Subject: Ten-inch long-range camera drone for our survey crews

Hello,

Our crews inspect power lines and carry small loads to places that a truck can't reach. We need a long-range FPV quadcopter in the ten-inch propeller class, flown by its own camera. We expect to buy 10,000 a year. It is a mid-priced work tool: cost matters, but so does a quick repair.

It must lift 2.5 kg under its belly, in loads up to 80 mm tall, with room for them while it stands on the ground. Crews swap loads without tools, and some loads need 5 V at 0.5 A and a servo signal. Without a load it should hover for 25 minutes and weigh no more than 2.4 kg ready to fly. Loaded flights are short hops.

The crews already carry the batteries: six-cell lithium packs of 8 Ah, 25.2 V full, 164 x 58 x 47 mm and 950 g, with XT60 plugs. Draw no more than 1,500 W from them steadily; short bursts may go above that. Our ground stations use 915 MHz for control and 5.8 GHz for video.

With the propellers turning it has to stay within 580 x 660 mm. It travels with the battery off, on van shelves with 100 mm of clear height. Pilots set the camera by hand, from level to at least 35 degrees up. It flies in dry weather, in air up to 40 °C, and gets set down hard: allow for 3 g, fully loaded and drifting sideways. A bent arm must come off in the field without taking the electronics out.

Our maker routes sheet and moulds plastics. Its router can't take carbon-fibre or glass-epoxy sheet, and assembly is by hand, one person to a bench.

Regards,
Field equipment purchasing

---

**What the load and the landing ask**

I rate the craft at 2,200 g with its pack: the pieces add up to 2.12 kg, and I allow some 60 g for wires and the small parts on the boards. With 2.5 kg of load, hover takes 4.70 × 9.81 / 4 = 11.5 N a rotor. Structure is sized for one motor at its full 38 N.

A 3 g landing puts 4.70 × 9.81 × 3 / 4 = 35 N on each foot. If the ground drags at two thirds of that, 23 N acts 105.5 mm below the leg's pivot: 2.4 N m.

**Fitting ten-inch discs round a 58 mm pack**

The propellers turn at about the height of the pack's lower edge, so the discs must pass beside it.

| Choice | Taken | Alternative | Why it loses |
|---|---|---|---|
| Rotor centres | 274 mm fore and aft, 354 mm across | 274 mm square | The discs would pass the pack's front corners 16 mm from the centreline; the pack reaches 29 mm from it there |
| Pack | On the top plate | Under the belly | 47 mm of pack and 80 mm of load need 127 mm; the release plate is 108 mm up |
| Arms | 7 mm aluminium 7075-T6 | 7 mm phenolic laminate | About a tenth of the stiffness: at full thrust the motors would tilt some 17 degrees |
| Legs | Folding | Fixed | The craft stands 174 mm tall without its pack; the shelf gives 100 mm |
| Leg lock | Radial teeth | Friction | At 5 mm radius and a friction of 0.25, two faces need 960 N of bolt force; the teeth need about 230 N |

The discs sweep 528 x 608 mm and pass 20 mm apart fore and aft. Arms 11 mm shorter would be lighter, but would leave a gap of only 6 mm.

**Arms that keep the propellers apart**

The arms lie between a bottom plate and a deck, both 3 mm thick. A 25 mm bay above holds the electronics under a 2 mm top plate.

Three windows lighten each arm. At the first, 38 N × 150 mm = 5,700 N mm acts on 7.8 mm of width, 7 mm deep: 89 MPa, against a yield of some 500 MPa for 7075-T6; the notch at the window's end and fatigue are still to be worked out. I estimate 1.7 degrees of motor tilt, leaving 18.5 mm between the discs, and a first resonance near 41 Hz. Both need testing.

Each arm's root is a fork, 3.1 mm wide, round two 3 mm dowels and one stack screw. With its two other screws out and the stack screw slackened, the arm slides outward while the boards stay put.

**Legs that lock by shape**

Two moulded halves clamp each arm. One carries a tongue, which the forked leg straddles. Four teeth on one ear enter grooves in the tongue. 2.4 N m at 5 mm is 480 N; over 12.7 mm of tooth length engaged 1 mm deep, that is 38 MPa if all four share. Three turns of the knob free 1.5 mm, and the leg needs 1.2 mm of shift to fold.

**Loads off and on without tools**

Straps tie the load to a release plate, which slides into a belly tray on six lips. A sprung tab hooks behind its front bar. A finger pushes the tab, and the plate comes out to the rear over 71.5 mm. Ahead of the tray hangs a three-pin header for 5 V and the servo signal.

**Rotor and hand-set axes**

| Axis | Needs | Has |
|---|---|---|
| Rotor, loaded hover | Torque goes with thrust: 0.61 × 11.5 / 38 = 0.18 N m | 0.42 N m rated |
| Rotor, 120 A burst for all four | 0.61 × 22 / 38 = 0.35 N m | 0.61 N m peak |
| Leg | 2.4 N m | Toothed lock |
| Camera | 8 g held | Two M2 pivot screws, and two M2 thumbscrews in arc slots |

The burst should give about 11.5 × (120 / 46)^(2/3) = 22 N a rotor, 1.9 times the loaded weight. Each propeller sits directly on its motor's 5 mm shaft, which runs in two 5 x 11 x 5 ball bearings.

**What is made to drawing**

| Pieces | Material | Process | What it asks of the shape |
|---|---|---|---|
| Arms | Aluminium 7075-T6 | Routed, tumbled, anodised | Flat outline, rounded inside corners |
| Deck, bottom, top and camera plates | Phenolic laminate | Routed | Inside corners for a 2 to 2.5 mm cutter |
| Clamps, legs, knobs, tray, tab, release plate | PA6-GF30 | Injection moulded | Draft, cored thick places |
| Tail bracket, antenna mount | TPU | Injection moulded | Barbs that flex off the core |
| Battery pad | Rubber | Steel-rule die | One flat outline |
| Heat sink | Aluminium 6063-T6 | Sawn from extrusion | One constant section |
| Tab spring | Stainless steel 304 | Coiled | Plain compression spring |
| Speed and flight controllers | FR4 | Etched, cut out, placed, reflowed by a board maker | The 30.5 mm M3 pattern |

With 40,000 legs a year, and as many knobs and twice as many clamp halves, the moulds pay for themselves. The plates need none.

**Bought parts**

The main ones are the 3115 motors of 900 rpm/V, 10 x 5 three-blade propellers, camera, radios, antennas, connectors, standoffs and fasteners. Standard mounting patterns keep them replaceable.

**Power and signal runs**

Two 12 AWG leads run from the XT60 socket to the speed controller. The flight controller holds the motors together to 52 A, or 120 A for 10 s. Three 16 AWG wires lie taped on each arm and pass through the leg clamp. The flight controller's signal plugs differ in their number of ways, except two four-way ones that share one pin-out, so a swapped lead does no harm.

**Building and opening it**

1. Press nuts and dowels into the deck and fit the standoffs. Turn it over, drop on the arms and bottom plate, and drive the screws.
2. Fit the motors, then the speed controller with its heat sink and power socket, then the flight controller.
3. Add the radios, camera and tail mounts, and lower the top plate over the socket.
4. Add the belly mount, clamps, legs, propellers and pack.

With the pack and the video antenna off, ten screws release the top plate for service.

**Check against the request**

| Target | Verdict |
|---|---|
| 10,000 a year, mid-priced | Processes suit the volume; not costed, which must be done before release |
| 2.5 kg load | To be tested; 11.5 N a rotor against about 22 N in bursts, but only some 12.5 N at the steady 52 A: what that leaves for climbing on a low pack must be worked out |
| Load 80 mm tall | Met: 96 mm under the tab, the lowest point |
| Tool-free swap | Met: a finger frees the plate |
| 5 V, 0.5 A and signal | Met; the supply is limited at 1 A |
| 25 min hover | To be tested: 178 Wh × 0.85 / 340 W = 27 min |
| 2.4 kg ready to fly | Met at the rated 2,200 g: the 60 g that is estimated could treble and still pass, but weigh the first one |
| Crews' packs, 1,500 W | Packs: met, drawn at 164 x 58 x 47 mm with an XT60 socket. Power: to be tested. At 60 A the motors would draw 1,512 W from a full pack until its voltage sags, so they are held to 52 A, still above the 46 A of loaded hover: with 1.25 A of electronics, 53.25 A × 25.2 V = 1,342 W, which leaves a tenth for error in the measured current |
| 915 MHz and 5.8 GHz | Bands met by the receiver and the video transmitter; the ground stations' protocol and video format must be asked of the buyer |
| 580 x 660 mm | Met: 528 x 608 mm |
| 100 mm shelf | Met: 78 mm, legs folded and pack off |
| Camera to 35 degrees | Met: 0 to 40 degrees, set by hand on two thumbscrews, where socket screws would need a key; the pivot screws stay just short of tight. The thumbscrews' hold is to be tested |
| 40 °C air | To be tested: heat in the pack, motors and speed controller in loaded hover |
| 3 g landing with drift | Not shown: a drifting craft can land on two feet, which doubles the teeth's 38 MPa to 76 MPa. Lock, clamp and arm must be worked out for that, then tested |
| Arm off in the field | Partly met: the boards stay in, but the three motor wires must be unsoldered to take the motor too. In the field, cut the tape, open the leg clamp, unscrew the motor and leave it on its wires. Taking it along needs plugs in the wires, which aren't in the model yet |
| No carbon or glass-epoxy routing, hand assembly | Met: no carbon is used, the glass-epoxy boards come ready cut, and all goes together by hand. Whether the router takes 7 mm aluminium must be asked |

Weak spots that remain:

- Full load cuts hover to about 9 minutes at 46 A.
- Blades that touch drop the craft. The 20 mm gap must be tested in hard flight, as the bending of the arms is only estimated.
- There is no main fuse or switch; unplugging the pack isolates the craft. Such craft usually fly unfused, as a blown fuse would drop them. A crushed lead can start a fire: the manual must tell crews to unplug the pack after a hard landing and replace any damaged lead before the next flight. The risk stays, and the buyer must be asked whether to accept it or have a fuse fitted.
- A load can't be dropped in flight.
- Folded, the craft's lowest point is the latch tab, 0.5 mm below the knobs, so the shelf needs a soft mat until the tab is made 1 mm shorter.

design.py (build123d, millimetres) builds the pieces and their assembly, and ends with product, the parts list, where each made piece names the folder of its shop programs. Part 1 of 3:

FILE: design.py
"""Ten-inch long-range FPV quadcopter on folding clamp-on legs. The nose points to -x, the feet stand on z = 0."""
import math

from build123d import *


# ---------------------------------------------------------------- layout
MOTOR_X, MOTOR_Y = 137, 177
REACH = math.hypot(MOTOR_X, MOTOR_Y)
SWEEP = math.degrees(math.atan2(MOTOR_Y, MOTOR_X))
ARM_ANGLES = (SWEEP, 180 - SWEEP, 180 + SWEEP, -SWEEP)
CORNERS = ((1, 1), (-1, 1), (-1, -1), (1, -1))  # rear right, front right, front left, rear left
BLADE_ANGLES = (34, 25, 96, 87)
ARM_Z, ARM_T = 118, 7
PLATE_T, TOP_T, BAY = 3, 2, 25
BOTTOM_Z = ARM_Z - PLATE_T
ARM_TOP = ARM_Z + ARM_T
DECK_TOP = ARM_TOP + PLATE_T
TOP_Z = DECK_TOP + BAY
ROOF = TOP_Z + TOP_T
M2_HOLE, M25_HOLE, M3_HOLE = 2.2, 2.7, 3.2
LEAD_IN = 0.4
DRAFT, CORE_DRAFT, SHUT_OFF = 0.6, 1, 3  # of the mouldings: on walls; in pockets; where steel shuts on steel

# ---------------------------------------------------------------- frame; outlines are corners (x, y, radius)
STACK = 30.5  # the standard 30.5 mm M3 pattern of flight stacks and video transmitters
ROOT_SCREWS = ((STACK / 2, STACK / 2), (29, 33), (26, 42))  # two go up into the deck's nuts, the outermost down into the bottom plate's
DOWEL_D, DOWEL_L, DOWEL_AT, DOWEL_SLIP = 3, 12, (12, 31), 3.1  # two dowels in each arm's fork, from the centre, place the arm and the bottom plate
DOWEL_SEAT = 2.98  # reamed H7 in the deck, a press fit on the m6 dowel
STANDOFFS = ((85, 11), (35, 19), (-35, 19), (-83, 14.5))
STANDOFF_D = 6
NUT_HOLE, NUT_D, NUT_H, NUT_SHANK = 4.2, 8, 1.5, 1.5  # M3 flanged press nut for laminates
NUT_TIGHT = 0.08  # its knurl is 4.7 over the crests and cuts its own way; drawn plain
ARM_W, SLIM_W, NECK_W, SWELL_W = 12, 11, 12, 17  # the shank tapers from ARM_W to SLIM_W
ROOT_GAP = 0.1  # each root stops this short of the centre planes, and meets its neighbour only in a crash
SHANK_FROM, SWELL_AT = 58, 55  # from the centre; from the motor
SHANK_TO = REACH - SWELL_AT - 9
MOTOR_PCD, SHAFT_RELIEF = 19, 9  # four M3 on 19 mm, the base of a 3115 motor
MOTOR_PAD = ((-32, NECK_W / 2, 14), (-24, 7.5, 12), (-17, 12, 1), (-12.5, 10.5, 3), (-7, 14, 3), (0, 11.5, 4), (7, 14, 3), (13, 9.5, 5), (20.5, 7.5, 12), (29, 2, 2))
ARM_WINDOWS, ARM_WINDOW = (83, 108, 133), (22, 4)  # from the centre; length and width: they lighten the metal arm under its tape
TIP_HOLE_AT, TIP_HOLE_D = 19, 6
LOBES = ((15, 39.5, 3), (20, 39.5, 1.5), (22, 47, 4), (30.5, 47, 3.5), (32.5, 42.5, 1.5), (40, 43.5, 4), (44.5, 36, 4))
WAIST = (0, 26.5, 14)
DECK_SIDE = ((38.5, 29, 5), (42, 21, 5))
DECK_TAIL = ((60, 21, 6), (68, 17, 6), (90.5, 17, 4))
DECK_NOSE = ((-80, 21, 5), (-91, 18, 6), (-96, 15, 6), (-105, 15, 6), (-117, 13, 1.5))
NOSE_WINDOW = (-109.5, 9, 19)  # x, length, width
DECK_WINDOWS = ((-58, 16, 18), (-75, 8, 16), (48, 10, 10), (72, 12, 16), (0, 12, 16))
BOTTOM_END = ((33, 24, 4), (28, 19, 3), (34, 7, 4))
WINDOW_R = 2
TOP_SIDE = ((93, 18, 3), (88.5, 21, 2), (82.5, 24, 2), (69.5, 24, 2), (66, 21, 2), (46, 21, 3), (42, 24, 3))
TOP_NOSE = ((-42, 24, 3), (-46, 21, 3), (-84, 21, 6), (-98, 15, 3), (-98, 7, 2), (-93, 4, 2))
TOP_WINDOWS = ((54, 16, 22), (-60, 24, 14), (-18, 22, 14), (18, 22, 14))
ANTENNA_NOTCH = (82.5, 6.5)  # x, half width
STRAP_NOTCH_Y = 22
CAMERA_X, CAMERA_Z, CAMERA_W, CAMERA_TILT = -99, 140.5, 19, 15  # 19 mm micro camera format
CHEEK_T, TILT_RANGE, TILT_R = 2.5, 40, 5.5  # a thumbscrew, TILT_R above the pivot, runs in an arc
THUMB_D, THUMB_H, THUMB_L = 6, 8, 6  # its head, which clears the pivot screw's, and its shank
CHEEK_NOSE = ((-116, 0, 0.5), (-116, 5.5, 1.5), (-113, 7.5, 2), (-113, 11, 2), (-116, 13, 1.5), (-116, BAY, 3))  # square, with a bight beside the lens
CHEEK_BACK = -86.5
CHEEK_TABS = ((-96, 8), (-91.5, 5))  # x and length of the lower and the upper tab
SLOT_PLAY, SLOT_R, SLOT_END = 0.15, 1.05, 0.7
RELIEF_D = 2.2  # cutter relief at the root of each tab
PAD_L, PAD_T, PAD_X = 120, 3, -18
PAD_W, PAD_NOTCH = 40, 7  # wide, so that the battery can't rock onto the screw heads, and notched round them

# ---------------------------------------------------------------- motor and propeller
BELL_D, BELL_FROM, BELL_TO, BELL_WALL, CAP_T = 37.3, 7.5, 28, 1, 1.5
SEAT_D, SEAT_Z, SHAFT_D, SHAFT_TOP = 11, 29.5, 5, 44.5  # M5 propeller shaft
SPOKES, SPOKE_W, VENT_R = 6, 2.8, (8.5, 16.5)
FOOT_H, FOOT_D, TUBE_D, TUBE_TOP = 4, 6, 13, 24.5
STATOR_D, STATOR_FROM, STATOR_H, YOKE_D, TEETH, TOOTH_W, SHOE_T = 31, 9.5, 15, 17, 12, 2.4, 1
COIL_END, MAGNETS, MAGNET_W, AIR_GAP = 1.5, 14, 5.6, 0.25
BEARING_D, BEARING_H, BEARING_RACE, BEARING_Z = 11, 5, 6.9, (5, TUBE_TOP - 5)  # 685ZZ
TAIL_END, LEAD_SLEEVE = 16, 16  # where the phase leads leave the motor, and the length of their heat-shrink sleeve
HUB_D, HUB_H, HUB_BORE, HUB_DRAFT = 18, 8, 5.1, 1
HUB_VENT = (5.4, 2.6)  # radius, diameter
HUB_POCKET = (5.8, 3.2, 6)  # radius, diameter, depth
BLADES, EDGE_LAND = 3, 0.6
BLADE_ROOT, BLADE_TIP, TIP_R = 6, 127, 5.5
BLADE_ROWS = (  # 10 x 5 inch, at even steps from root to tip: y of trailing and leading edge; their z; thickness
    (-5.5, 5.5, 2.4, 5.4, 3.2), (-6.9, 8.3, 1.3, 6.8, 3), (-8.6, 9.8, 0.7, 8, 2.7), (-9.7, 10.6, 0.5, 8.7, 2.5),
    (-9.1, 11, 0.8, 8.5, 2.2), (-7.8, 11.3, 1.5, 8, 2), (-6.6, 11.3, 2.3, 7.4, 1.8), (-5.6, 10.9, 3, 7, 1.6),
    (-4.7, 10, 3.5, 6.7, 1.4), (-3.8, 8.6, 3.9, 6.3, 1.3), (-3, 6.7, 4.3, 5.9, 1.1), (-2.3, 4.3, 4.6, 5.6, 1))
AIRFOIL = ((0.06, 0.52), (0.16, 0.84), (0.32, 1), (0.55, 0.86), (0.78, 0.5))  # share of the chord from the leading edge, share of the thickness
BELLY_SHARE = 0.12  # of the thickness lies under the chord

# ---------------------------------------------------------------- legs; heights from the pivot
LEG_R, PIVOT_Z = REACH - 40, 105.5
LEG_T, LEG_W, FOOT_W = 12, 19, 9
SHOULDER, FORK_W, FORK_PLAY, TONGUE_DROP = 6.3, 10, 0.2, 8.5
TONGUE_W = FORK_W - 2 * FORK_PLAY
# The knob's spigot bears on the tongue, and its bolt draws the radial teeth of the far ear into the tongue's grooves: they lock the leg by their shape,
LOCK_TEETH, LOCK_H, LOCK_ROOT, LOCK_CREST, LOCK_PLAY = 4, 1.2, 2.6, 1.5, 0.05
LOCK_LIFT, KNOB_TURNS = 1.2, 3  # with the knob this many turns out, the leg shifts this far along its pivot and folds freely
SPIGOT_D, SPIGOT_PLAY = 6.4, 0.3
LOCK_R = (SPIGOT_D + SPIGOT_PLAY) / 2
FORK_DROP, SLOT_DROP, SLOT_TIP, PRONG_T = 11, 74.5, 2, 4.5
TAPER_ROWS = ((-20, LEG_W), (-60, 15))  # height, width
FOOT_CORE = (7, 5, 27.5)  # length, width and depth of the hollow that opens in the sole
CLAMP_TOP, CLAMP_BEVEL, SLIT, ARM_PLAY = 29.5, 4, 1, 0.3  # the jaws squeeze the arm's sides; the play is in its thickness
CLAMP_FLOOR, CLAMP_CEILING = ARM_Z - PIVOT_Z, ARM_TOP - PIVOT_Z + ARM_PLAY
CHANNEL_W, CHANNEL_H = 8.6, 3.2  # for the motor wires
CLAMP_CROWN = ARM_TOP - PIVOT_Z + CHANNEL_H
JAW_PARTING, CAP_PARTING = -3, LEG_W / 2 - CLAMP_BEVEL  # y, from which each half is drafted
CLAMP_SCREWS = ((4.5, 26), (7.5, 9.4))  # y of the head's seat, height
CLAMP_CORE, CLAMP_CORE_X = (2.2, 3), 3.4  # a pocket at each side of a screw keeps the walls even
CLAMP_CORE_DEPTHS = (4.5, 11)  # at the upper and the lower screw
TONGUE_CORE_D, TONGUE_CORE_AT, TONGUE_WEB = 2, 3.6, 2.4  # a pocket from both faces between each two grooves
GROOVE_CORES, GROOVE_CORE_W = ((4.4, 2), (-6, 3)), 1.2  # height and length of one in the floor of each upright groove
TAP_D, TAP_L, TAP_PILOT, TAP_HOLE, TAP_HEAD_HOLE = 2.2, 13, 1.8, 2.5, 4.6
PIVOT_HOLE, PIVOT_L, BOSS_D, BOSS_H = 3.4, 30, 11, 1.5
HEX_AF, HEX_PLAY, M3_NUT_H, BOLT_HEAD = 5.5, 0.2, 2.4, 2
KNOB_D, KNOB_T, KNOB_NECK_D, KNOB_NECK, KNOB_EDGE, FLUTES, FLUTE_D = 18, 6, 9, 1.5, 0.8, 12, 2.6
KNOB_CORE_D, KNOB_WALL, KNOB_RIBS, KNOB_RIB = 12.8, 2.2, 6, 1.2  # it is hollow toward the leg
FOLD = 92

# ---------------------------------------------------------------- belly: a quick-release mount; depths under the bottom plate
TRAY_X, TRAY_W, TRAY_H, TRAY_WALL = (-40.5, 33), 24, 7, 2
TRAY_SCREW_X, SCREW_WAY = 26, 6.2  # the screws go in through holes in the plate
# An accessory is strapped to a plate, which slides in from the rear on six lips until the tab's hook drops behind its front bar. A pull on the plate
LIP_XS, LIP_L, LIP_W, LIP_T = (-26, -1, 24), 12, 2.6, 1.8
RAIL_W, RAIL_PLAY, RAIL_NOSE = 4.2, 0.3, 1
LOOP_L, LOOP_PITCH, LOOP_SLOT, LOOP_BAR = 21, 23, 2.5, 5  # two 20 mm straps each go up one slot, over a bar and down the other
BLOCK_X, BLOCK_W, BLOCK_H, BLOCK_EDGE = (-52.5, TRAY_X[0] + TRAY_WALL), 10.5, 11, 2
TAB_PIVOT, TAB_DROP, TAB_W, TAB_T, TAB_PLAY, TAB_SWING = (-44, 7.5), 19, 4, 4, 0.2, 15  # x and depth of its pin
TAB_PIN, TAB_PIN_HEAD = (2.5, 10), (4.4, 1.5)  # an ISO 8746 grooved pin
TAB_PIN_HOLE, TAB_HOLE, TAB_HUB = 2.45, 2.8, 2.7  # the pin is tight in the tray and loose in the tab
CATCH_BAR, CATCH_WINDOW, CATCH_PLAY = 3, (4.5, 5.5), 0.4
HOOK_DEEP, HOOK_L, HOOK_ARM = 1.4, 3, 2.2
SPRING_X, SPRING_D, SPRING_WIRE, SPRING_COILS, SPRING_L, SPRING_FREE = -4.7, 2.8, 0.35, 6, 5.5, 7.3  # from the pin; it lifts the tab's front arm with 2.7 N
SPRING_FLOOR, SPRING_PEG, SPRING_ARM = 1.4, (1.8, 1.2), 1.4  # a peg stands in each of its ends
SPRING_FOOT = TAB_PIVOT[1] - BLOCK_H + SPRING_FLOOR  # its height over the pin
HEADER, HEADER_BOOT, HEADER_PITCH = (1.6, 8, 15), (6.5, 7), 2.54  # its carrier; the boot over its lead

# ---------------------------------------------------------------- electronics
BOARD_T, BOARD_HOLE, STACK_SCREW_L = 1.6, 4, 35
GROMMET_D, GROMMET_LIP, GROMMET_SQUEEZE = 6, 2.5, 0.2  # each lip as fitted, and what the nuts squeeze it by
GROMMET_H = BOARD_T + 2 * GROMMET_LIP
ESC_Z = DECK_TOP + NUT_H + M3_NUT_H + GROMMET_LIP
FC_Z = ESC_Z + GROMMET_H
COOLER, COOLER_BASE, COOLER_FINS, COOLER_FIN = (22, 44, 4), 1.5, 12, 1.4  # under the speed controller; its fins run fore and aft
GAP_PAD_T = 2  # the lower transistors sink into it
XT_X, XT_BODY, XT_NOSE, XT_PITCH, XT_SCREW_Y = 73, (8.2, 15.5), (6.6, 13.9), 7.2, 10.2  # XT60E1 panel socket
XT_DROP, XT_DEEP, XT_GRIP = 10, 7.5, 8.5
SHRINK_D, SHRINK_L, SHRINK_IN = 5.4, 8, 1  # the sleeves over the plug's solder cups, and how deep they sit in it
ESC_HALF = ((30, 15, 1), (26, 19, 1), (26, 26, 1), (-26, 26, 1))  # a short tongue takes the capacitors' legs
PHASE_PADS, PHASE_HOLE = [(x, 23.9) for x in (21.9, 8.7, 2.9)], 1.8  # beside the upper board, where an iron reaches them
SUPPLY_PAD, SUPPLY_HOLE = (22, XT_PITCH / 2), 4
CAP_D, CAP_L = 10, 16.5  # two cans lie on the deck, beside the battery leads
CAP_SPOT, CAP_REACH, CAP_PITCH, CAP_HOLE = (27.2, 10.8), 4, 5, 1  # where a can's legs pass the board, and how far behind that it begins
FC_SIZE, FC_R = 39, 4
SH_DEEP, SH_HIGH, SH_GRIP = 4.25, 2.9, 1.8  # JST SH, 1.0 mm pitch
PLUG_TIGHT = 0.04  # each plug is this much larger than its socket
ESC_PORT = (-25.2, 0, 180, 10)  # x, y of the mouth, the way it faces, and its number of ways
FC_MOUTH = FC_SIZE / 2 - 0.8
# The two four-way sockets have one pin-out; every other lead has a number of ways of its own, so that none can be swapped.
FC_PORTS = {"esc": (-FC_MOUTH, -4.8, 180, 10), "video": (-FC_MOUTH, 6.8, 180, 5), "camera": (-4.6, -FC_MOUTH, 270, 3),
            "belly": (4.6, -FC_MOUTH, 270, 6), "receiver": (FC_MOUTH, -4.1, 0, 4), "satellite": (FC_MOUTH, 4.1, 0, 4)}
VTX_X, VTX_SIZE, VTX_FOOT, SINK, SINK_H = -60, 36, 6, 26, 9.4
RX_X, RX_POST_Y, RX_POST_H, RX_SIZE = 56, 10, 12, (16, 26)
BATTERY_X, BATTERY_W, BATTERY_NOSE = (-97, 67), 58, 12
BATTERY_H = 47
BATTERY_Z = ROOF + PAD_T
STRAP_X, STRAP_W, STRAP_T, STRAP_RIBS = (-20, 17), 22, 1.5, 7
BUCKLE_H, BUCKLE_BAR, BUCKLE_DROP = 12, 2.5, 11  # its middle lies this far under the battery's top
BALANCE_AT, BALANCE_TURN = (84, 15, 190), 58
WIRE_D, LEAD_D, SIGNAL_D, COAX_D = 2.4, 4, 0.8, 1.2  # 16, 12 and 28 AWG in silicone; RG178-class coax
WIRE_PITCH, WIRE_LIFT = WIRE_D + 0.1, 0.2  # of the motor wires, where they lie on their arm
PHASE_WAYS = ((28, 32, 142), (19.5, 32.5, 146), (15, 34, 148))  # each motor wire arches through here on the way to its pad
INSULATION = {"black": "#141414", "red": "#e8382a", "yellow": "#e6c825", "green": "#3a9a48", "blue": "#2a58b8", "white": "#ececec", "orange": "#e8782a"}
TAPE_FROM, TAPE_TO, TAPE_T = 68, 148, 0.3

# ---------------------------------------------------------------- tail
SLEEVE_D, SLEEVE_PLAY = 9, 0.3
GPS_AT, GPS_SLOPE, GPS_CASE, GPS_SIZE, GPS_WALL = (119, 143), 28, (27, 28, 7.5), (20, 20, 4.6), 1.3
GPS_WINDOW, GPS_SHIFT, GPS_LEAD = (17, 13), 3, (-5, 3.8)
GPS_GRIP, GPS_SLOT = 0.5, 4.4
GUSSET_T, GUSSET_HEEL = 2.5, 9.5
DIPOLE_X, DIPOLE_Z, DIPOLE_D, DIPOLE_SPAN, DIPOLE_SWEEP = 94.5, 130.6, 4, 144, 10
CLIP_W, CLIP_L, CLIP_MOUTH, CLIP_BARB = 7, 42, 3.4, 4
DIPOLE_L, CLIP_GRIP, CLIP_PLAY = 38, 0.1, 0.1  # the barbs grip the antenna's body, and a lip stands at each of its ends
SMA_AT, SMA_TILT, SMA_D, SMA_HOLE, SMA_WALL, SMA_AF = (87, 147), 27, 6.35, 6.5, 2.5, 8  # SMA bulkhead, 1/4-36
SMA_THREAD, SMA_NUT_H, SMA_TAIL, SMA_PLATE, SMA_ROOM = 8.5, 1.8, 9.5, 12, 12.4
STUB_D, STUB_FROM, STUB_TO = 13, 17, 28

LOW = (Align.CENTER, Align.CENTER, Align.MIN)
HIGH = (Align.CENTER, Align.CENTER, Align.MAX)


# ---------------------------------------------------------------- helpers
def outline(corners):
    """A face through corners (x, y, radius)."""
    with BuildSketch() as shape:
        with BuildLine():
            FilletPolyline(*[c[:2] for c in corners], radius=[c[2] for c in corners], close=True)
        make_face()
    face = shape.sketch.face()
    return face if face.normal_at().Z > 0 else -face


def lean(depth, angle=DRAFT):
    """How far a drafted face leans over that depth."""
    return abs(depth) * math.tan(math.radians(angle))


def both_sides(half):
    """Corners of the +y side, followed by their mirror images."""
    return [*half, *[(x, -y, r) for x, y, r in reversed(half) if y]]


def forward(corners):
    """Corners of the rear half, mirrored to the front."""
    return [(-x, y, r) for x, y, r in corners]


def pairs(spots):
    return [(x, side * y) for x, y in spots for side in (1, -1)]


def fours(spots):
    return [(sx * x, sy * y) for x, y in spots for sx, sy in CORNERS]


def on_arm(x, y):
    """A place in the rear right quarter, along and across its arm."""
    spot = Vector(x, y).rotate(Axis.Z, -SWEEP)
    return spot.X, spot.Y


def off_arm(along, across, z):
    return Vector(along, across, z).rotate(Axis.Z, SWEEP)


def dowel_spots():
    across = on_arm(*ROOT_SCREWS[0])[1]
    return fours([tuple(off_arm(along, across, 0))[:2] for along in DOWEL_AT])


# ---------------------------------------------------------------- arms and plates
def arm_outline():
    wedge = [(*on_arm(x, y), r) for x, y, r in ((14, ROOT_GAP, 2), (7, ROOT_GAP, 1), (ROOT_GAP, 7, 1), (ROOT_GAP, 15, 2))]
    ear, _ = on_arm(*ROOT_SCREWS[2])
    left = [(24, ARM_W / 2, 10), (ear - 8, ARM_W / 2, 4), (ear - 3, 10, 4), (ear + 3.5, 10, 4), (SHANK_FROM, ARM_W / 2, 4)]
    right = [(SHANK_FROM, -ARM_W / 2, 20), (ear - 2, -8.5, 10), (24, -8.5, 10)]
    swell = [(SHANK_TO - REACH, SLIM_W / 2, 5), (-SWELL_AT - 1, SWELL_W / 2 + 0.7, 7), (-SWELL_AT + 7, NECK_W / 2, 3)]
    tip = both_sides([(REACH + x, y, r) for x, y, r in (*swell, *MOTOR_PAD)])
    return outline([*wedge, *left, *tip, *right])


def arm_fork():
    """The root is forked, so that an arm slides off its dowels and stack screw and the boards stay in place"""
    with BuildSketch() as fork:
        with Locations((DOWEL_AT[1] / 2, on_arm(*ROOT_SCREWS[0])[1])):
            SlotCenterToCenter(DOWEL_AT[1], DOWEL_SLIP)
    return fork.sketch.face()


def make_arm():
    with BuildPart() as arm:
        with BuildSketch():
            add(arm_outline())
            add(arm_fork(), mode=Mode.SUBTRACT)
            with Locations(*[on_arm(*spot) for spot in ROOT_SCREWS[1:]]):
                Circle(M3_HOLE / 2, mode=Mode.SUBTRACT)
            with Locations(*[(along, 0) for along in ARM_WINDOWS]):
                SlotOverall(*ARM_WINDOW, mode=Mode.SUBTRACT)
            with Locations((REACH, 0)):
                Circle(SHAFT_RELIEF / 2, mode=Mode.SUBTRACT)
                with PolarLocations(MOTOR_PCD / 2, 4, 45):
                    Circle(M3_HOLE / 2, mode=Mode.SUBTRACT)
            with Locations((REACH + TIP_HOLE_AT, 0)):
                Circle(TIP_HOLE_D / 2, mode=Mode.SUBTRACT)
        extrude(amount=ARM_T)
    return arm.part


def cheek_slots(x, length):
    """The two slots for a tab of each camera plate."""
    with BuildSketch() as slots:
        with Locations(*pairs([(x, (CAMERA_W + CHEEK_T) / 2)])):
            RectangleRounded(length + 2 * SLOT_END, CHEEK_T + 2 * SLOT_PLAY, SLOT_R)
    return slots.sketch


def windows(sizes):
    with BuildSketch() as cut:
        for x, length, width in sizes:
            with Locations((x, 0)):
                RectangleRounded(length, width, WINDOW_R)
    return cut.sketch


def make_deck():
    quarter = [*LOBES, *DECK_SIDE]
    with BuildPart() as deck:
        with BuildSketch():
            add(outline(both_sides([*reversed([*quarter, *DECK_TAIL]), WAIST, *forward(quarter), *DECK_NOSE])))
            add(windows([NOSE_WINDOW, *DECK_WINDOWS]), mode=Mode.SUBTRACT)
            add(cheek_slots(*CHEEK_TABS[0]), mode=Mode.SUBTRACT)
            with Locations(*fours(ROOT_SCREWS[:2])):
                Circle(NUT_HOLE / 2, mode=Mode.SUBTRACT)
            with Locations(*dowel_spots()):
                Circle(DOWEL_SEAT / 2, mode=Mode.SUBTRACT)
            with Locations(*fours(ROOT_SCREWS[2:]), *pairs([*STANDOFFS, (RX_X, RX_POST_Y), (VTX_X - STACK / 2, STACK / 2), (VTX_X + STACK / 2, STACK / 2)])):
                Circle(M3_HOLE / 2, mode=Mode.SUBTRACT)
        extrude(amount=PLATE_T)
    return deck.part


def make_bottom_plate():
    quarter = [*LOBES, *BOTTOM_END]
    with BuildPart() as plate:
        with BuildSketch():
            add(outline(both_sides([*reversed(quarter), WAIST, *forward(quarter)])))
            add(windows(DECK_WINDOWS[-1:]), mode=Mode.SUBTRACT)
            with Locations(*fours(ROOT_SCREWS[:2])):
                Circle(M3_HOLE / 2, mode=Mode.SUBTRACT)
            with Locations(*dowel_spots()):
                Circle(DOWEL_SLIP / 2, mode=Mode.SUBTRACT)
            with Locations(*fours(ROOT_SCREWS[2:]), (TRAY_SCREW_X, 0), (-TRAY_SCREW_X, 0)):
                Circle(NUT_HOLE / 2, mode=Mode.SUBTRACT)
        extrude(amount=PLATE_T)
    return plate.part


def make_top_plate():
    notch_x, notch_y = ANTENNA_NOTCH
    tail_x, edge = TOP_SIDE[0][0], TOP_SIDE[-1][1]
    notches = [corner for x in reversed(STRAP_X) for corner in (
        (x + STRAP_W / 2 + 3, edge, 2), (x + STRAP_W / 2 + 1, STRAP_NOTCH_Y, 2), (x - STRAP_W / 2 - 1, STRAP_NOTCH_Y, 2), (x - STRAP_W / 2 - 3, edge, 2))]
    with BuildPart() as plate:
        with BuildSketch():
            add(outline(both_sides([(notch_x, notch_y, 4), (tail_x, notch_y, 2), *TOP_SIDE, *notches, *TOP_NOSE])))
            add(windows(TOP_WINDOWS), mode=Mode.SUBTRACT)
            add(cheek_slots(*CHEEK_TABS[1]), mode=Mode.SUBTRACT)
            with Locations((XT_X, 0)):
                RectangleRounded(XT_BODY[0] + 2 * SLOT_PLAY, XT_BODY[1] + 2 * SLOT_PLAY, SLOT_R, mode=Mode.SUBTRACT)
            with Locations(*pairs([(XT_X, XT_SCREW_Y)])):
                Circle(M25_HOLE / 2, mode=Mode.SUBTRACT)
            with Locations(*pairs(STANDOFFS)):
                Circle(M3_HOLE / 2, mode=Mode.SUBTRACT)
        extrude(amount=TOP_T)
    return plate.part


def make_camera_plate():
    """Drawn flat about the camera's pivot; y is the craft's height."""
    pivot_h = CAMERA_Z - DECK_TOP
    with BuildPart() as plate:
        with BuildSketch():
            with Locations((-CAMERA_X, -pivot_h)):
                add(outline([(CHEEK_BACK, BAY, 0.5), (CHEEK_BACK, 0, 0.5), *CHEEK_NOSE]))
            for (x, length), root, deep in zip(CHEEK_TABS, (-pivot_h, BAY - pivot_h), (-PLATE_T, TOP_T)):
                with Locations((x - CAMERA_X, root)):
                    RectangleRounded(length, 2 * abs(deep), 0.5)
                    with GridLocations(length + RELIEF_D, 0, 2, 1):
                        Circle(RELIEF_D / 2, mode=Mode.SUBTRACT)
            Circle(M2_HOLE / 2, mode=Mode.SUBTRACT)
            SlotArc(Edge.make_circle(TILT_R, start_angle=90 - TILT_RANGE, end_angle=90), M2_HOLE, mode=Mode.SUBTRACT)
        extrude(amount=CHEEK_T)
    return plate.part


def pad_corners():
    edge, floor = PAD_W / 2, STANDOFFS[1][1] - PAD_NOTCH / 2
    notches = [(x - PAD_X + side * PAD_NOTCH / 2, y, radius) for x, _ in STANDOFFS[1:3] for side, y, radius in ((1, edge, 1), (1, floor, 2), (-1, floor, 2), (-1, edge, 1))]
    return both_sides([(PAD_L / 2, edge, 2), *notches, (-PAD_L / 2, edge, 2)])


def make_battery_pad():
    with BuildPart() as pad:
        with BuildSketch():
            add(outline(pad_corners()))
        extrude(amount=PAD_T)
    return pad.part


# ---------------------------------------------------------------- bought: the propellers
def blade_rows():
    """The blade's sections, each with its radius in front."""
    step = (BLADE_TIP - BLADE_ROOT) / (len(BLADE_ROWS) - 1)
    return [(BLADE_ROOT + k * step, *row) for k, row in enumerate(BLADE_ROWS)]


def blade_section(radius, back, front, low, high, thick):
    """An aerofoil with a narrow land at each edge."""
    def skin(side, share):
        rise = lambda f: side * (EDGE_LAND / 2 + share * f * (thick - EDGE_LAND))
        spots = ((0, 0), *AIRFOIL, (1, 0))
        return Edge.make_spline([Vector(radius, front + (back - front) * s, high + (low - high) * s + rise(f)) for s, f in spots], parameters=[s for s, _ in spots])
    upper, lower = skin(1, 1 - BELLY_SHARE), skin(-1, BELLY_SHARE)
    return Face(Wire([upper, Edge.make_line(upper @ 1, lower @ 1), lower, Edge.make_line(lower @ 0, upper @ 0)]))


def make_propeller_ccw():
    tip_front = BLADE_ROWS[-1][1] + 1.5
    with BuildPart() as blade:
        loft([blade_section(*row) for row in blade_rows()])
        with BuildSketch():  # the leading corner of the tip is rounded off
            with Locations((BLADE_TIP + 0.1 - TIP_R, tip_front - TIP_R)):
                Rectangle(2 * TIP_R, 2 * TIP_R, align=Align.MIN)
                Circle(TIP_R, mode=Mode.SUBTRACT)
        extrude(amount=HUB_H, mode=Mode.SUBTRACT)
    with BuildPart() as propeller:
        with BuildSketch(Plane.XY.offset(HUB_H / 2)):
            Circle(HUB_D / 2)
        extrude(amount=HUB_H / 2, both=True, taper=HUB_DRAFT)
        with PolarLocations(0, BLADES):
            add(blade.part)
        with BuildSketch(Plane.XY.offset(HUB_H)):
            with PolarLocations(HUB_VENT[0], BLADES, 60):
                Circle(HUB_VENT[1] / 2)
        extrude(amount=-HUB_H, taper=HUB_DRAFT, mode=Mode.SUBTRACT)
        with BuildSketch():
            with PolarLocations(HUB_POCKET[0], BLADES):
                Circle(HUB_POCKET[1] / 2)
        extrude(amount=HUB_POCKET[2], taper=HUB_DRAFT, mode=Mode.SUBTRACT)
        with Locations((0, 0, HUB_H)):
            Hole(HUB_BORE / 2)
    return propeller.part


def make_propeller_cw():
    return mirror(make_propeller_ccw(), about=Plane.XZ)


# ---------------------------------------------------------------- legs: x outward along the arm, y to its left, the pivot at the origin
def lock_teeth(side, play=0.0):
    """Radial teeth on an ear's inner face, which reach into the tongue on that side; with play, what cuts their grooves."""
    root = LOCK_ROOT + 2 * LEAD_IN * (LOCK_ROOT - LOCK_CREST) / (2 * LOCK_H)
    top = SHOULDER if play else LEG_T / 2 - LEAD_IN  # the upper groove takes the longer, inboard tooth when the leg is folded
    with BuildPart() as tooth:
        with BuildSketch(Plane.YZ):
            Polygon((-root / 2, -LEAD_IN), (root / 2, -LEAD_IN), (LOCK_CREST / 2, LOCK_H), (-LOCK_CREST / 2, LOCK_H), align=None)
        extrude(amount=LEG_T)
    with BuildPart() as teeth:
        with PolarLocations(0, LOCK_TEETH):
            add(tooth.part)
        Cylinder(LOCK_R - 4 * play, 4 * LOCK_H, mode=Mode.SUBTRACT)
    with BuildPart() as placed:
        with Locations(Location((0, side * (FORK_W / 2 - play), 0), (90 * side, 0, 0))):
            add(teeth.part)
        with Locations((0, 0, top)):
            Box(LEG_T + 4 * play, LEG_W, top + TONGUE_DROP + 4 * play, align=HIGH, mode=Mode.INTERSECT)
    return placed.part


def clamp_half(side, parting, under):
    """One half of the clamp, on the +y or -y side of the arm, drafted along y from its parting; under: the corners that close it below the arm."""
    middle, outer, edge, reach = side * parting, LEG_W / 2, LEG_W / 2 - CLAMP_BEVEL, under[0][0]
    top = [(y, CLAMP_TOP - lean(y - middle)) for y in sorted({edge, middle, SLIT / 2}, reverse=True)]
    channel = [(SLIT / 2, CLAMP_CROWN + lean(CHANNEL_W / 2)), (CHANNEL_W / 2 - 1, CLAMP_CROWN), (CHANNEL_W / 2, CLAMP_CROWN - 1), (CHANNEL_W / 2, CLAMP_CEILING + lean(NECK_W / 2 - CHANNEL_W / 2))]
    seat = [(NECK_W / 2, CLAMP_CEILING), (NECK_W / 2, CLAMP_FLOOR), (reach, CLAMP_FLOOR - lean(NECK_W / 2 - reach))]
    profile = [(outer, SHOULDER + lean(outer - under[-1][0])), (outer, CLAMP_TOP - CLAMP_BEVEL), *top, *channel, *seat, *under]
    with BuildPart() as half:
        with BuildSketch(Plane.YZ):
            Polygon(*[(side * y, z) for y, z in profile[::side]], align=None)
        extrude(amount=LEG_T, both=True)
        with BuildSketch(Plane.XZ.offset(-parting)):
            Rectangle(LEG_T, 3 * CLAMP_TOP)
        extrude(amount=LEG_W, both=True, taper=DRAFT, mode=Mode.INTERSECT)
    return half.part


def clamp_core(y, z, side, depth):
    """The two pockets beside a clamp screw, sunk toward that side from the face at y."""
    with BuildPart() as pockets:
        with BuildSketch(Plane((0, y, z), (1, 0, 0), (0, side, 0))):
            with GridLocations(2 * CLAMP_CORE_X, 0, 2, 1):
                RectangleRounded(*CLAMP_CORE, 0.8)
        extrude(amount=depth, taper=CORE_DRAFT)
    return pockets.part


def cap_counterbores():
    with BuildPart() as bores:
        for seat, z in CLAMP_SCREWS:
            with Locations(Location((0, seat, z), (-90, 0, 0))):
                Cone(TAP_HEAD_HOLE / 2, TAP_HEAD_HOLE / 2 + lean(LEG_W / 2, CORE_DRAFT), LEG_W / 2, align=LOW)
    return bores.part


def make_clamp_cap():
    with BuildPart() as cap:
        add(clamp_half(1, CAP_PARTING, [((TONGUE_W + SLIT) / 2, SHOULDER)]))
        add(cap_counterbores(), mode=Mode.SUBTRACT)
        with Locations(*[Location((0, LEG_W / 2, z), (-90, 0, 0)) for _, z in CLAMP_SCREWS]):
            Hole(TAP_HOLE / 2)
        add(clamp_core(SLIT / 2, CLAMP_SCREWS[0][1], 1, CLAMP_SCREWS[0][0] - SLIT - 0.5), mode=Mode.SUBTRACT)
    return cap.part


def make_clamp_jaw():
    """It carries the tongue, which is grooved on both faces, so that the clamp fits either way round."""
    half = TONGUE_W / 2
    tip = [(y, lean(y + JAW_PARTING) - TONGUE_DROP) for y in (LEAD_IN - half, -JAW_PARTING, half - LEAD_IN)]
    with BuildPart() as jaw:
        add(clamp_half(-1, JAW_PARTING, [(-half, 2 * LEAD_IN - TONGUE_DROP), *tip, (half, 2 * LEAD_IN - TONGUE_DROP), (half, SHOULDER)]))
        with Locations(*[Location((0, -LEG_W / 2, z), (90, 0, 0)) for _, z in CLAMP_SCREWS]):
            Hole(TAP_PILOT / 2)
        for face, (_, z), depth in zip((-SLIT / 2, half), CLAMP_SCREWS, CLAMP_CORE_DEPTHS):
            add(clamp_core(face, z, -1, depth), mode=Mode.SUBTRACT)
        Cylinder(PIVOT_HOLE / 2, LEG_W, rotation=(90, 0, 0), mode=Mode.SUBTRACT)
        for side in (1, -1):
            add(lock_teeth(side, LOCK_PLAY), mode=Mode.SUBTRACT)
            with BuildSketch(Plane((0, side * half, 0), (1, 0, 0), (0, -side, 0))):
                with GridLocations(2 * TONGUE_CORE_AT, 2 * TONGUE_CORE_AT, 2, 2):
                    Circle(TONGUE_CORE_D / 2)
                for z, length in GROOVE_CORES:
                    with Locations((0, side * z)):
                        SlotOverall(length, GROOVE_CORE_W, rotation=90)
            extrude(amount=half - TONGUE_WEB / 2, taper=CORE_DRAFT, mode=Mode.SUBTRACT)
    return jaw.part


def foot_core():
    with BuildPart() as hollow:
        with BuildSketch(Plane.XY.offset(-PIVOT_Z)):
            RectangleRounded(*FOOT_CORE[:2], 1.5)
        extrude(amount=FOOT_CORE[2], taper=DRAFT)
    return hollow.part


def leg_section(x):
    """Across the leg, that far from its middle plane: every edge has drawn in by the draft."""
    less = lean(x)
    knee, waist = [(width / 2 - less, z) for z, width in TAPER_ROWS]
    outer, top, sole = LEG_W / 2 - less, SHOULDER - less, (FOOT_W / 2 - less, less - PIVOT_Z)
    far, near = FORK_W / 2 + less, -TONGUE_W / 2 - LOCK_LIFT - less
    inner = [(far, knee[1]), (waist[0] - PRONG_T + 2 * less, waist[1]), (SLOT_TIP / 2 + less, -SLOT_DROP), (SLOT_TIP / 4 + less, -SLOT_DROP - 1 - less)]
    with BuildSketch(Plane.YZ.offset(x)) as section:
        with BuildLine():
            for side in (1, -1):
                Line((side * outer, top), (side * knee[0], knee[1]))
                ThreePointArc(*[(side * y, z) for y, z in (knee, waist, sole)])
            Line(sole, (-sole[0], sole[1]))
            Polyline((outer, top), (far, top), *inner, *[(-y, z) for y, z in inner[::-1]], (near, -FORK_DROP), (near, top - 2 * LEAD_IN), (near - LEAD_IN, top), (-outer, top))
        make_face()
    return section.sketch


def make_leg():
    """Drafted both ways from its middle plane."""
    near = -TONGUE_W / 2 - LOCK_LIFT
    with BuildPart() as leg:
        loft([leg_section(x) for x in (-LEG_T / 2, 0, LEG_T / 2)], ruled=True)
        add(lock_teeth(1))
        with BuildSketch(Plane.XZ):  # the ears are round on the inboard side and square, as a stop, on the other
            Rectangle(LEG_T, LEG_T, align=(Align.MAX, Align.MIN))
            Circle(LEG_T / 2, mode=Mode.SUBTRACT)
        extrude(amount=LEG_W, both=True, mode=Mode.SUBTRACT)
        with BuildSketch(Plane.XZ.offset(-LEG_W / 2 - BOSS_H)):
            Circle(BOSS_D / 2 - BOSS_H)
        extrude(amount=BOSS_H + 0.1, taper=-45)
        with BuildSketch(Plane.XZ.offset(-LEG_W / 2 - BOSS_H)):
            RegularPolygon((HEX_AF + HEX_PLAY) / 2, 6, major_radius=False)
        extrude(amount=M3_NUT_H + LEAD_IN, taper=DRAFT, mode=Mode.SUBTRACT)
        Cylinder(PIVOT_HOLE / 2, 2 * LEG_W, rotation=(90, 0, 0), mode=Mode.SUBTRACT)
        with Locations(Location((0, near + 0.1, 0), (90, 0, 0))):
            Cone(LOCK_R, LOCK_R + lean(LEG_W / 2), LEG_W / 2, align=LOW, mode=Mode.SUBTRACT)
        add(foot_core(), mode=Mode.SUBTRACT)
    return leg.part


def make_knob():
    """z = 0 is the leg's side; the spigot passes through the near ear and bears on the tongue."""
    top, tip, rim, waist = KNOB_NECK + KNOB_T, (TONGUE_W - LEG_W) / 2, KNOB_D / 2, KNOB_NECK + KNOB_EDGE
    spigot, crown = SPIGOT_D / 2 - lean(tip), rim - lean(KNOB_T - 2 * KNOB_EDGE, CORE_DRAFT)
    with BuildPart() as knob:
        with BuildSketch(Plane.XZ):
            Polygon((PIVOT_HOLE / 2, tip), (spigot - 0.2, tip), (spigot, tip + LEAD_IN), (SPIGOT_D / 2, LEAD_IN), (KNOB_NECK_D / 2 - LEAD_IN, LEAD_IN), (KNOB_NECK_D / 2 - LEAD_IN / 2, KNOB_NECK),
                    (rim - KNOB_EDGE, KNOB_NECK), (rim, waist), (crown, top - KNOB_EDGE), (crown - KNOB_EDGE, top), (PIVOT_HOLE / 2, top), align=None)
        revolve()
        with BuildSketch(Plane.XY.offset(top)):
            with PolarLocations(rim + 0.3, FLUTES, 15):
                Circle(FLUTE_D / 2)
        extrude(amount=-top, taper=CORE_DRAFT, mode=Mode.SUBTRACT)
        with BuildSketch(Plane.XY.offset(top)):
            RegularPolygon((HEX_AF + HEX_PLAY) / 2, 6, major_radius=False)
        extrude(amount=-BOLT_HEAD, taper=DRAFT, mode=Mode.SUBTRACT)
        with BuildSketch(Plane.XY.offset(KNOB_NECK)) as hollows:
            Circle(KNOB_CORE_D / 2)
            Circle(KNOB_NECK_D / 2, mode=Mode.SUBTRACT)
            with PolarLocations(rim / 2, KNOB_RIBS):
                Rectangle(rim, KNOB_RIB, mode=Mode.SUBTRACT)
            fillet(hollows.vertices(), 0.6)
        extrude(amount=KNOB_T - KNOB_WALL, taper=CORE_DRAFT, mode=Mode.SUBTRACT)
    return knob.part


# ---------------------------------------------------------------- belly: z = 0 is the underside of the bottom plate
def lip_windows():
    """Through the tray's roof, over each lip."""
    with BuildPart() as windows:
        with BuildSketch():
            with Locations(*pairs([(x, TRAY_W / 2 - TRAY_WALL + 0.1 - LIP_W / 2) for x in LIP_XS])):
                Rectangle(*[size + 2 * lean(TRAY_H - LIP_T, SHUT_OFF) for size in (LIP_L, LIP_W)])
        extrude(amount=LIP_T - TRAY_H, taper=SHUT_OFF)
    return windows.part


def tab_room():
    """The slot in which the tab swings, open above. Its front wall stops the tab open, and the spring's floor stops it shut."""
    pin_x, pin_depth = TAB_PIVOT
    stop = Vector(SPRING_X - SPRING_D / 2, SPRING_FOOT + SPRING_L + SPRING_ARM).rotate(Axis.Z, TAB_SWING).X
    floor, hook_end = SPRING_FLOOR - BLOCK_H, BLOCK_X[1] + CATCH_BAR + CATCH_PLAY + HOOK_L + 3 * TAB_PLAY
    with BuildPart() as room:
        with BuildSketch(Plane.XZ):
            Polygon((pin_x + stop - lean(TRAY_H / 2), 0), (pin_x + stop + lean(TRAY_H), floor), (pin_x - TAB_HUB - lean(SPRING_FLOOR), floor), (pin_x - TAB_HUB, -BLOCK_H),
                    (BLOCK_X[1], -BLOCK_H), (hook_end - lean(TRAY_WALL, SHUT_OFF), -TRAY_WALL), (hook_end, 0), align=None)
        extrude(amount=BLOCK_W / 2, both=True)
        with BuildSketch():
            Rectangle(-4 * pin_x, TAB_T + 2 * TAB_PLAY + 2 * lean(BLOCK_H, SHUT_OFF))
        extrude(amount=-BLOCK_H, taper=SHUT_OFF, mode=Mode.INTERSECT)
    return room.part


def make_belly_tray():
    (front, back), (nose, stop), (pin_x, pin_depth) = TRAY_X, BLOCK_X, TAB_PIVOT
    inside = TRAY_W / 2 - TRAY_WALL
    with BuildPart() as tray:
        with BuildSketch():
            with Locations(((front + back) / 2, 0)):
                RectangleRounded(back - front, TRAY_W, 1.5)
        extrude(amount=-TRAY_H, taper=CORE_DRAFT)
        chamfer(tray.faces().sort_by(Axis.Z)[0].edges(), LEAD_IN)
        with BuildSketch():
            with Locations((nose, 0)):
                RectangleRounded(stop - nose, BLOCK_W, 1, align=(Align.MIN, Align.CENTER))
        extrude(amount=-BLOCK_H, taper=DRAFT)
        with Locations((stop, 0, -BLOCK_H)):
            Box(math.sqrt(2) * BLOCK_EDGE, TRAY_W, math.sqrt(2) * BLOCK_EDGE, rotation=(0, 45, 0), mode=Mode.SUBTRACT)
        with BuildSketch(Plane.XY.offset(-TRAY_H)):  # the plate's channel, open to the rear
            with Locations((stop, 0)):
                RectangleRounded(2 * (back - stop), 2 * inside, 0.8, align=(Align.MIN, Align.CENTER))
        extrude(amount=TRAY_H - TRAY_WALL, taper=DRAFT, mode=Mode.SUBTRACT)
        with BuildSketch(Plane.XY.offset(LIP_T - TRAY_H)):
            with Locations(*pairs([(x, inside + 0.1 + (LEAD_IN - LIP_W) / 2) for x in LIP_XS])):
                Rectangle(LIP_L, LIP_W + LEAD_IN)
        extrude(amount=-LIP_T, taper=SHUT_OFF)
        add(lip_windows(), mode=Mode.SUBTRACT)
        add(tab_room(), mode=Mode.SUBTRACT)
        with BuildSketch(Plane.XY.offset(SPRING_FLOOR - BLOCK_H)):
            with Locations((pin_x + SPRING_X, 0)):
                Circle(SPRING_PEG[0] / 2)
        extrude(amount=SPRING_PEG[1], taper=10)
        with Locations((TRAY_SCREW_X, 0), (-TRAY_SCREW_X, 0)):
            Hole(PIVOT_HOLE / 2)
        with Locations((pin_x, 0, -pin_depth)):
            Cylinder(TAB_PIN_HOLE / 2, TRAY_W, rotation=(90, 0, 0), mode=Mode.SUBTRACT)
    return tray.part


def make_belly_tab():
    """The latch, drawn flat about its pin and drafted from its middle plane; y is the craft's height."""
    pin_x, pin_depth = TAB_PIVOT
    hook, bar_top, heel, drop = BLOCK_X[1] + CATCH_BAR + CATCH_PLAY - pin_x, pin_depth - TRAY_H + LIP_T, pin_depth - BLOCK_H, pin_depth - TAB_DROP
    under, seat, toe = bar_top + 0.2, SPRING_FOOT + SPRING_L, SPRING_X - SPRING_D / 2
    with BuildPart() as tab:
        with BuildSketch():
            Polygon((0, heel), (0.3, drop + 1), (1.2, drop), (TAB_W - 1.2, drop), (TAB_W - 0.3, drop + 1), (TAB_W, heel), (TAB_W, under - 1), (TAB_W + 1, under),
                    (hook, under), (hook, bar_top - HOOK_DEEP), (hook + 0.6, bar_top - HOOK_DEEP), (hook + HOOK_L, bar_top + 0.5), (hook + HOOK_L, under + 1), (hook, under + HOOK_ARM),
                    (0, seat + 2 * SPRING_ARM), (toe, seat + SPRING_ARM), (toe, seat), (-TAB_HUB, seat), (-TAB_HUB, heel), align=None)
        extrude(amount=TAB_T / 2, both=True, taper=CORE_DRAFT)
        with BuildSketch(Plane.XZ.offset(-seat - 0.1)):
            with Locations((SPRING_X, 0)):
                Circle(SPRING_PEG[0] / 2)
        extrude(amount=SPRING_PEG[1], taper=10)
        Cylinder(TAB_HOLE / 2, TAB_T, mode=Mode.SUBTRACT)
    return tab.part


def make_tab_spring():
    return ring(SPRING_D, SPRING_D - 2 * SPRING_WIRE, SPRING_L)


def make_release_plate():
    """A floor that lies flush between the tray's lips, and two rails that rest on them; drafted from the rails' underside."""
    front, back, rail = BLOCK_X[1] + 0.1, TRAY_X[1], TRAY_W / 2 - TRAY_WALL - RAIL_PLAY
    neck, level = rail + 0.1 - LIP_W, Plane.XY.offset(LIP_T - TRAY_H)
    with BuildPart() as plate:
        with BuildSketch(level):
            add(outline(both_sides([(back, neck, 1), (front + 2 * RAIL_NOSE, neck, 2), (front, neck - RAIL_NOSE, 0.5)])))
        extrude(amount=-LIP_T, taper=CORE_DRAFT)
        with BuildSketch(level):
            add(outline([(back, rail - RAIL_W, 0.5), (back, rail, 1), (front + 2 * RAIL_NOSE, rail, 2), (front, rail - RAIL_NOSE, 0.5), (front, rail - RAIL_W, 0.5)]))
            mirror(about=Plane.XZ)
        extrude(amount=TRAY_H - LIP_T - TRAY_WALL - RAIL_PLAY, taper=CORE_DRAFT)
        with BuildSketch(Plane.XY.offset(-TRAY_H)):
            with Locations((front + CATCH_BAR, 0)):
                RectangleRounded(*CATCH_WINDOW, 0.5, align=(Align.MIN, Align.CENTER))
            with GridLocations(LOOP_PITCH, LOOP_BAR + LOOP_SLOT, 2, 2):
                RectangleRounded(LOOP_L, LOOP_SLOT, 1)
            with GridLocations(2 * TRAY_SCREW_X, 0, 2, 1):
                Circle(SCREW_WAY / 2)
        extrude(amount=LIP_T, taper=CORE_DRAFT, mode=Mode.SUBTRACT)
    return plate.part


# ---------------------------------------------------------------- tail mounts: the origin lies on the deck, between the rear standoffs
TAIL = Pos(STANDOFFS[0][0], 0, DECK_TOP)
GPS_PLACE = Pos(GPS_AT[0], 0, GPS_AT[1]) * Rot(0, GPS_SLOPE, 0)  # the middle of the case's top
SMA_PLACE = Pos(SMA_AT[0], 0, SMA_AT[1]) * Rot(0, SMA_TILT, 0)  # the middle of the bulkhead's top


def side_view(place, x, z):
    """Where a corner of a tilted feature lies, as x and z from the mounts' origin."""
    spot = (TAIL.inverse() * place * Pos(x, 0, z)).position
    return spot.X, spot.Z


def case_corners():
    """Of the satellite receiver's case: rear below, rear above, front above, front below."""
    length, _, thick = GPS_CASE
    return [side_view(GPS_PLACE, x * length / 2, z) for x, z in ((1, -thick), (1, 0), (-1, 0), (-1, -thick))]


def tapered(corners, width, base, angle):
    """A side profile, that wide at the base height, whose flanks lean in above it."""
    with BuildPart() as body:
        with BuildSketch(Plane.XZ):
            Polygon(*corners, align=None)
        extrude(amount=width, both=True)
        with BuildSketch(Plane.YZ):
            Polygon(*[(side * (width / 2 - rise * math.tan(math.radians(angle))), base + rise) for side, rise in ((-1, -BAY), (1, -BAY), (1, BAY), (-1, BAY))], align=None)
        extrude(amount=4 * BAY, both=True, mode=Mode.INTERSECT)
    return body.part


def sleeve_bores(base):
    """Each tapers up to a push fit on its standoff."""
    with BuildPart() as bores:
        with Locations(*[(0, side * STANDOFFS[0][1], base) for side in (1, -1)]):
            Cone((STANDOFF_D + SLEEVE_PLAY) / 2, STANDOFF_D / 2, BAY / 2, align=LOW)
            Cone((STANDOFF_D + SLEEVE_PLAY) / 2 + LEAD_IN, STANDOFF_D / 2, LEAD_IN + SLEEVE_PLAY / 2, align=LOW)
    return bores.part


def case_underside():
    """The room between the gussets, under the case."""
    rear, _, _, front = case_corners()
    return tapered([(front[0] - lean(front[1], SHUT_OFF), 0), (rear[0] + lean(rear[1], SHUT_OFF), 0), rear, front], GPS_CASE[1] - 2 * GUSSET_T, 0, CORE_DRAFT)

def case_hollow():
    """It cores the case's closed end out from below"""
    rear, front = [side_view(GPS_PLACE, side * GPS_SIZE[0] / 2, -GPS_WALL - LEAD_IN) for side in (1, -1)]
    near, far = GPS_CASE[1] / 2 - GUSSET_T - 2 * LEAD_IN, GPS_SIZE[1] / 2 - GPS_SHIFT + GPS_WALL
    heel = case_corners()[0][0] - GPS_WALL
    rear = (heel, rear[1] + (rear[0] - heel) * math.tan(math.radians(GPS_SLOPE)))
    return Pos(0, -(near + far) / 2) * tapered([(front[0] - lean(front[1], CORE_DRAFT), 0), (heel + lean(rear[1], CORE_DRAFT), 0), rear, front], near - far + LEAD_IN, 0, CORE_DRAFT)


def case_pocket():
    """The receiver is pushed in from the side until the pocket's taper grips it; its lead goes through first, and lies in the slot."""
    length, width, thick = GPS_SIZE
    mouth = Plane(TAIL.inverse() * GPS_PLACE * Pos(0, GPS_CASE[1] / 2, -GPS_WALL - thick / 2) * Rot(90, 0, 0))
    depth = GPS_CASE[1] / 2 + width / 2 - GPS_SHIFT
    with BuildPart() as pocket:
        with BuildSketch(mouth):
            Rectangle(*[size + 2 * lean(depth) - GPS_GRIP for size in (length, thick)])
        extrude(amount=depth, taper=DRAFT)
        with BuildSketch(mouth):
            with Locations((GPS_LEAD[0], 0)):
                Rectangle(GPS_SLOT, thick / 2 + 2 * GPS_WALL, align=(Align.CENTER, Align.MAX))
        extrude(amount=GPS_CASE[1] / 2 - GPS_LEAD[1] + 3.5, taper=SHUT_OFF)
    return pocket.part


def clip_channel():
    """For the receiver antenna, open below: clear between the barbs, with a notch for each limb in the lips beyond them and one for its lead."""
    x, _, z = (TAIL.inverse() * Pos(DIPOLE_X, 0, DIPOLE_Z)).position
    with BuildPart() as channel:
        with BuildSketch(Plane.XZ):
            with Locations((x, z)):
                Circle((DIPOLE_D - CLIP_GRIP) / 2)
            with Locations((x, 0)):
                Polygon((-DIPOLE_D / 2, 0), (DIPOLE_D / 2, 0), (CLIP_MOUTH / 2, 1), (CLIP_MOUTH / 2, z), (-CLIP_MOUTH / 2, z), (-CLIP_MOUTH / 2, 1), align=None)
        extrude(amount=DIPOLE_L / 2 + CLIP_PLAY, both=True)
        with BuildSketch():
            with Locations((x, 0)):
                Rectangle(DIPOLE_D + 2 * lean(z + DIPOLE_D / 2, SHUT_OFF), DIPOLE_L - 2 * CLIP_BARB)
        extrude(amount=z + DIPOLE_D / 2, taper=SHUT_OFF)
        for place, size in (((x, 0), (DIPOLE_D / 2 + LEAD_IN, CLIP_L + LEAD_IN)), ((x - CLIP_W / 2, -GPS_LEAD[1]), (CLIP_W, 3))):
            with BuildSketch():
                with Locations(place):
                    Rectangle(*size)
            extrude(amount=z + 1.2, taper=SHUT_OFF)
    return channel.part


def make_tail_bracket():
    spread, width, corners = STANDOFFS[0][1], GPS_CASE[1], case_corners()
    x, _, z = (TAIL.inverse() * Pos(DIPOLE_X, 0, DIPOLE_Z)).position
    (brow_x, brow_z), (middle_x, middle_z) = corners[-1], side_view(GPS_PLACE, 0, 0)
    with BuildPart() as bracket:
        add(tapered([(2, 0), (corners[0][0] - GUSSET_HEEL, 0), *corners, (SLEEVE_D / 2 + 1, BAY / 2), (2, BAY / 2)], width, 0, CORE_DRAFT))
        add(case_underside(), mode=Mode.SUBTRACT)
        add(tapered([(0, 0), (brow_x - lean(brow_z, SHUT_OFF), 0), (brow_x, brow_z), (0, brow_z)], width - 2 * GUSSET_T - 1.4, 0, -CORE_DRAFT), mode=Mode.SUBTRACT)
        with BuildSketch():
            with Locations((0, spread), (0, -spread)):
                Circle(SLEEVE_D / 2)
        extrude(amount=BAY / 2, taper=DRAFT)
        with BuildSketch():
            with Locations((x, 0)):
                Rectangle(CLIP_W + LEAD_IN, CLIP_L)
        extrude(amount=z + CLIP_W / 2, taper=SHUT_OFF)
        with BuildSketch(Plane.XY.offset(middle_z + GPS_WINDOW[0] / 2)):
            with Locations((middle_x, GPS_SHIFT)):
                RectangleRounded(GPS_WINDOW[0] * math.cos(math.radians(GPS_SLOPE)) + LEAD_IN, GPS_WINDOW[1] + LEAD_IN, 1.8)
        window = extrude(amount=-GPS_WINDOW[0], taper=CORE_DRAFT, mode=Mode.PRIVATE)
        add(split(window, Plane(TAIL.inverse() * GPS_PLACE).offset(-GPS_WALL - 1), mode=Mode.PRIVATE), mode=Mode.SUBTRACT)
        for room in (case_hollow(), case_pocket(), clip_channel(), sleeve_bores(0)):
            add(room, mode=Mode.SUBTRACT)
    return bracket.part


def bulkhead_underside():
    """The room for the antenna jack, open in front and behind."""
    front, rear = [side_view(SMA_PLACE, x * (SMA_PLATE / 2 + 1.6) + shift, -SMA_WALL) for x, shift in ((-1, 1), (1, 0))]
    return tapered([(front[0] - lean(front[1] - BAY / 2, SHUT_OFF), BAY / 2), (rear[0] + lean(rear[1] - BAY / 2, SHUT_OFF), BAY / 2), rear, front], SMA_ROOM, BAY / 2, SHUT_OFF)


def make_antenna_mount():
    spread = STANDOFFS[0][1]
    front, rear = [side_view(SMA_PLACE, x * SMA_PLATE / 2, 0) for x in (-1, 1)]
    with BuildPart() as mount:
        add(tapered([(front[0] - lean(front[1] - BAY / 2, SHUT_OFF), BAY / 2), (rear[0] + lean(rear[1] - BAY / 2, CORE_DRAFT), BAY / 2), rear, front], SMA_ROOM + 2 * GUSSET_T + 1, BAY / 2, CORE_DRAFT))
        with BuildSketch(Plane.XY.offset(BAY / 2)):
            with Locations((0, spread), (0, -spread)):
                Circle(SLEEVE_D / 2)
        extrude(amount=BAY / 2, taper=DRAFT)
        add(bulkhead_underside(), mode=Mode.SUBTRACT)
        with Locations(TAIL.inverse() * SMA_PLACE):
            Cylinder(SMA_HOLE / 2, 3 * SMA_WALL, mode=Mode.SUBTRACT)
        add(sleeve_bores(BAY / 2), mode=Mode.SUBTRACT)
    return mount.part


# ---------------------------------------------------------------- circuit boards, bare
def make_speed_controller():
    with BuildPart() as board:
        with BuildSketch():
            add(outline(both_sides(ESC_HALF)))
            for spots, d in ((fours(ROOT_SCREWS[:1]), BOARD_HOLE), (fours(PHASE_PADS), PHASE_HOLE), (pairs([SUPPLY_PAD]), SUPPLY_HOLE)):
                with Locations(*spots):
                    Circle(d / 2, mode=Mode.SUBTRACT)
            with Locations(*pairs([CAP_SPOT])), GridLocations(0, CAP_PITCH, 1, 2):
                Circle(CAP_HOLE / 2, mode=Mode.SUBTRACT)
        extrude(amount=BOARD_T)
    return board.part


def make_flight_controller():
    with BuildPart() as board:
        with BuildSketch():
            RectangleRounded(FC_SIZE, FC_SIZE, FC_R)
            with GridLocations(STACK, STACK, 2, 2):
                Circle(BOARD_HOLE / 2, mode=Mode.SUBTRACT)
        extrude(amount=BOARD_T)
    return board.part


def cooler_profile():
    """Across the craft; its top is 0, and the fins hang down."""
    _, width, height = COOLER
    pitch = (width - COOLER_FIN) / (COOLER_FINS - 1)
    fins = [(k * pitch - width / 2 + y, z) for k in range(COOLER_FINS) for y, z in ((0, -COOLER_BASE), (0, -height), (COOLER_FIN, -height), (COOLER_FIN, -COOLER_BASE))]
    return [(-width / 2, 0), *fins[1:-1], (width / 2, 0)]


def make_heat_sink():
    with BuildPart() as sink:
        with BuildSketch(Plane.YZ):
            Polygon(*cooler_profile(), align=None)
        extrude(amount=COOLER[0] / 2, both=True)
    return sink.part


def make_thermal_pad():
    with BuildPart() as pad:
        Box(*COOLER[:2], GAP_PAD_T, align=HIGH)
    return pad.part


# ---------------------------------------------------------------- bought: the 3115 outrunner, its mounting face on z = 0
def make_motor_base():
    with BuildPart() as base:
        with BuildSketch():
            Circle(TUBE_D / 2 + 1)
            with PolarLocations(MOTOR_PCD / 4, 4, 45):
                SlotCenterToCenter(MOTOR_PCD / 2, FOOT_D)
        extrude(amount=FOOT_H)
        with BuildSketch(*[Plane.XZ.rotated((0, 0, a)) for a in (45, 135, 225, 315)]):  # ribs that flare out under the bell
            Polygon((TUBE_D / 2 - 1, FOOT_H), (TUBE_D / 2 + 1, FOOT_H), (STATOR_D / 2, BELL_FROM - 0.8), (STATOR_D / 2, BELL_FROM), (TUBE_D / 2 - 1, BELL_FROM), align=None)
        extrude(amount=1.5, both=True)
        Cylinder(TUBE_D / 2, TUBE_TOP, align=LOW)
        Cylinder(BEARING_D / 2 - 1, TUBE_TOP, align=LOW, mode=Mode.SUBTRACT)
        Cylinder(BEARING_D / 2, BEARING_Z[0] + BEARING_H, align=LOW, mode=Mode.SUBTRACT)
        with Locations((0, 0, BEARING_Z[1])):
            Cylinder(BEARING_D / 2, BEARING_H, align=LOW, mode=Mode.SUBTRACT)
        with PolarLocations(MOTOR_PCD / 2, 4, 45):
            Cylinder(1.5, FOOT_H, align=LOW, mode=Mode.SUBTRACT)
    return base.part


def make_motor_stator():
    with BuildPart() as stator:
        with BuildSketch(Plane.XY.offset(STATOR_FROM)):
            Circle(STATOR_D / 2)
            Circle(STATOR_D / 2 - SHOE_T, mode=Mode.SUBTRACT)
            with PolarLocations(STATOR_D / 2, TEETH, 180 / TEETH):
                Rectangle(4 * SHOE_T, 1.8, mode=Mode.SUBTRACT)
            with PolarLocations((STATOR_D - SHOE_T) / 4, TEETH):
                Rectangle((STATOR_D - SHOE_T) / 2, TOOTH_W)
            Circle(YOKE_D / 2)
            Circle(TUBE_D / 2, mode=Mode.SUBTRACT)
        extrude(amount=STATOR_H)
    return stator.part
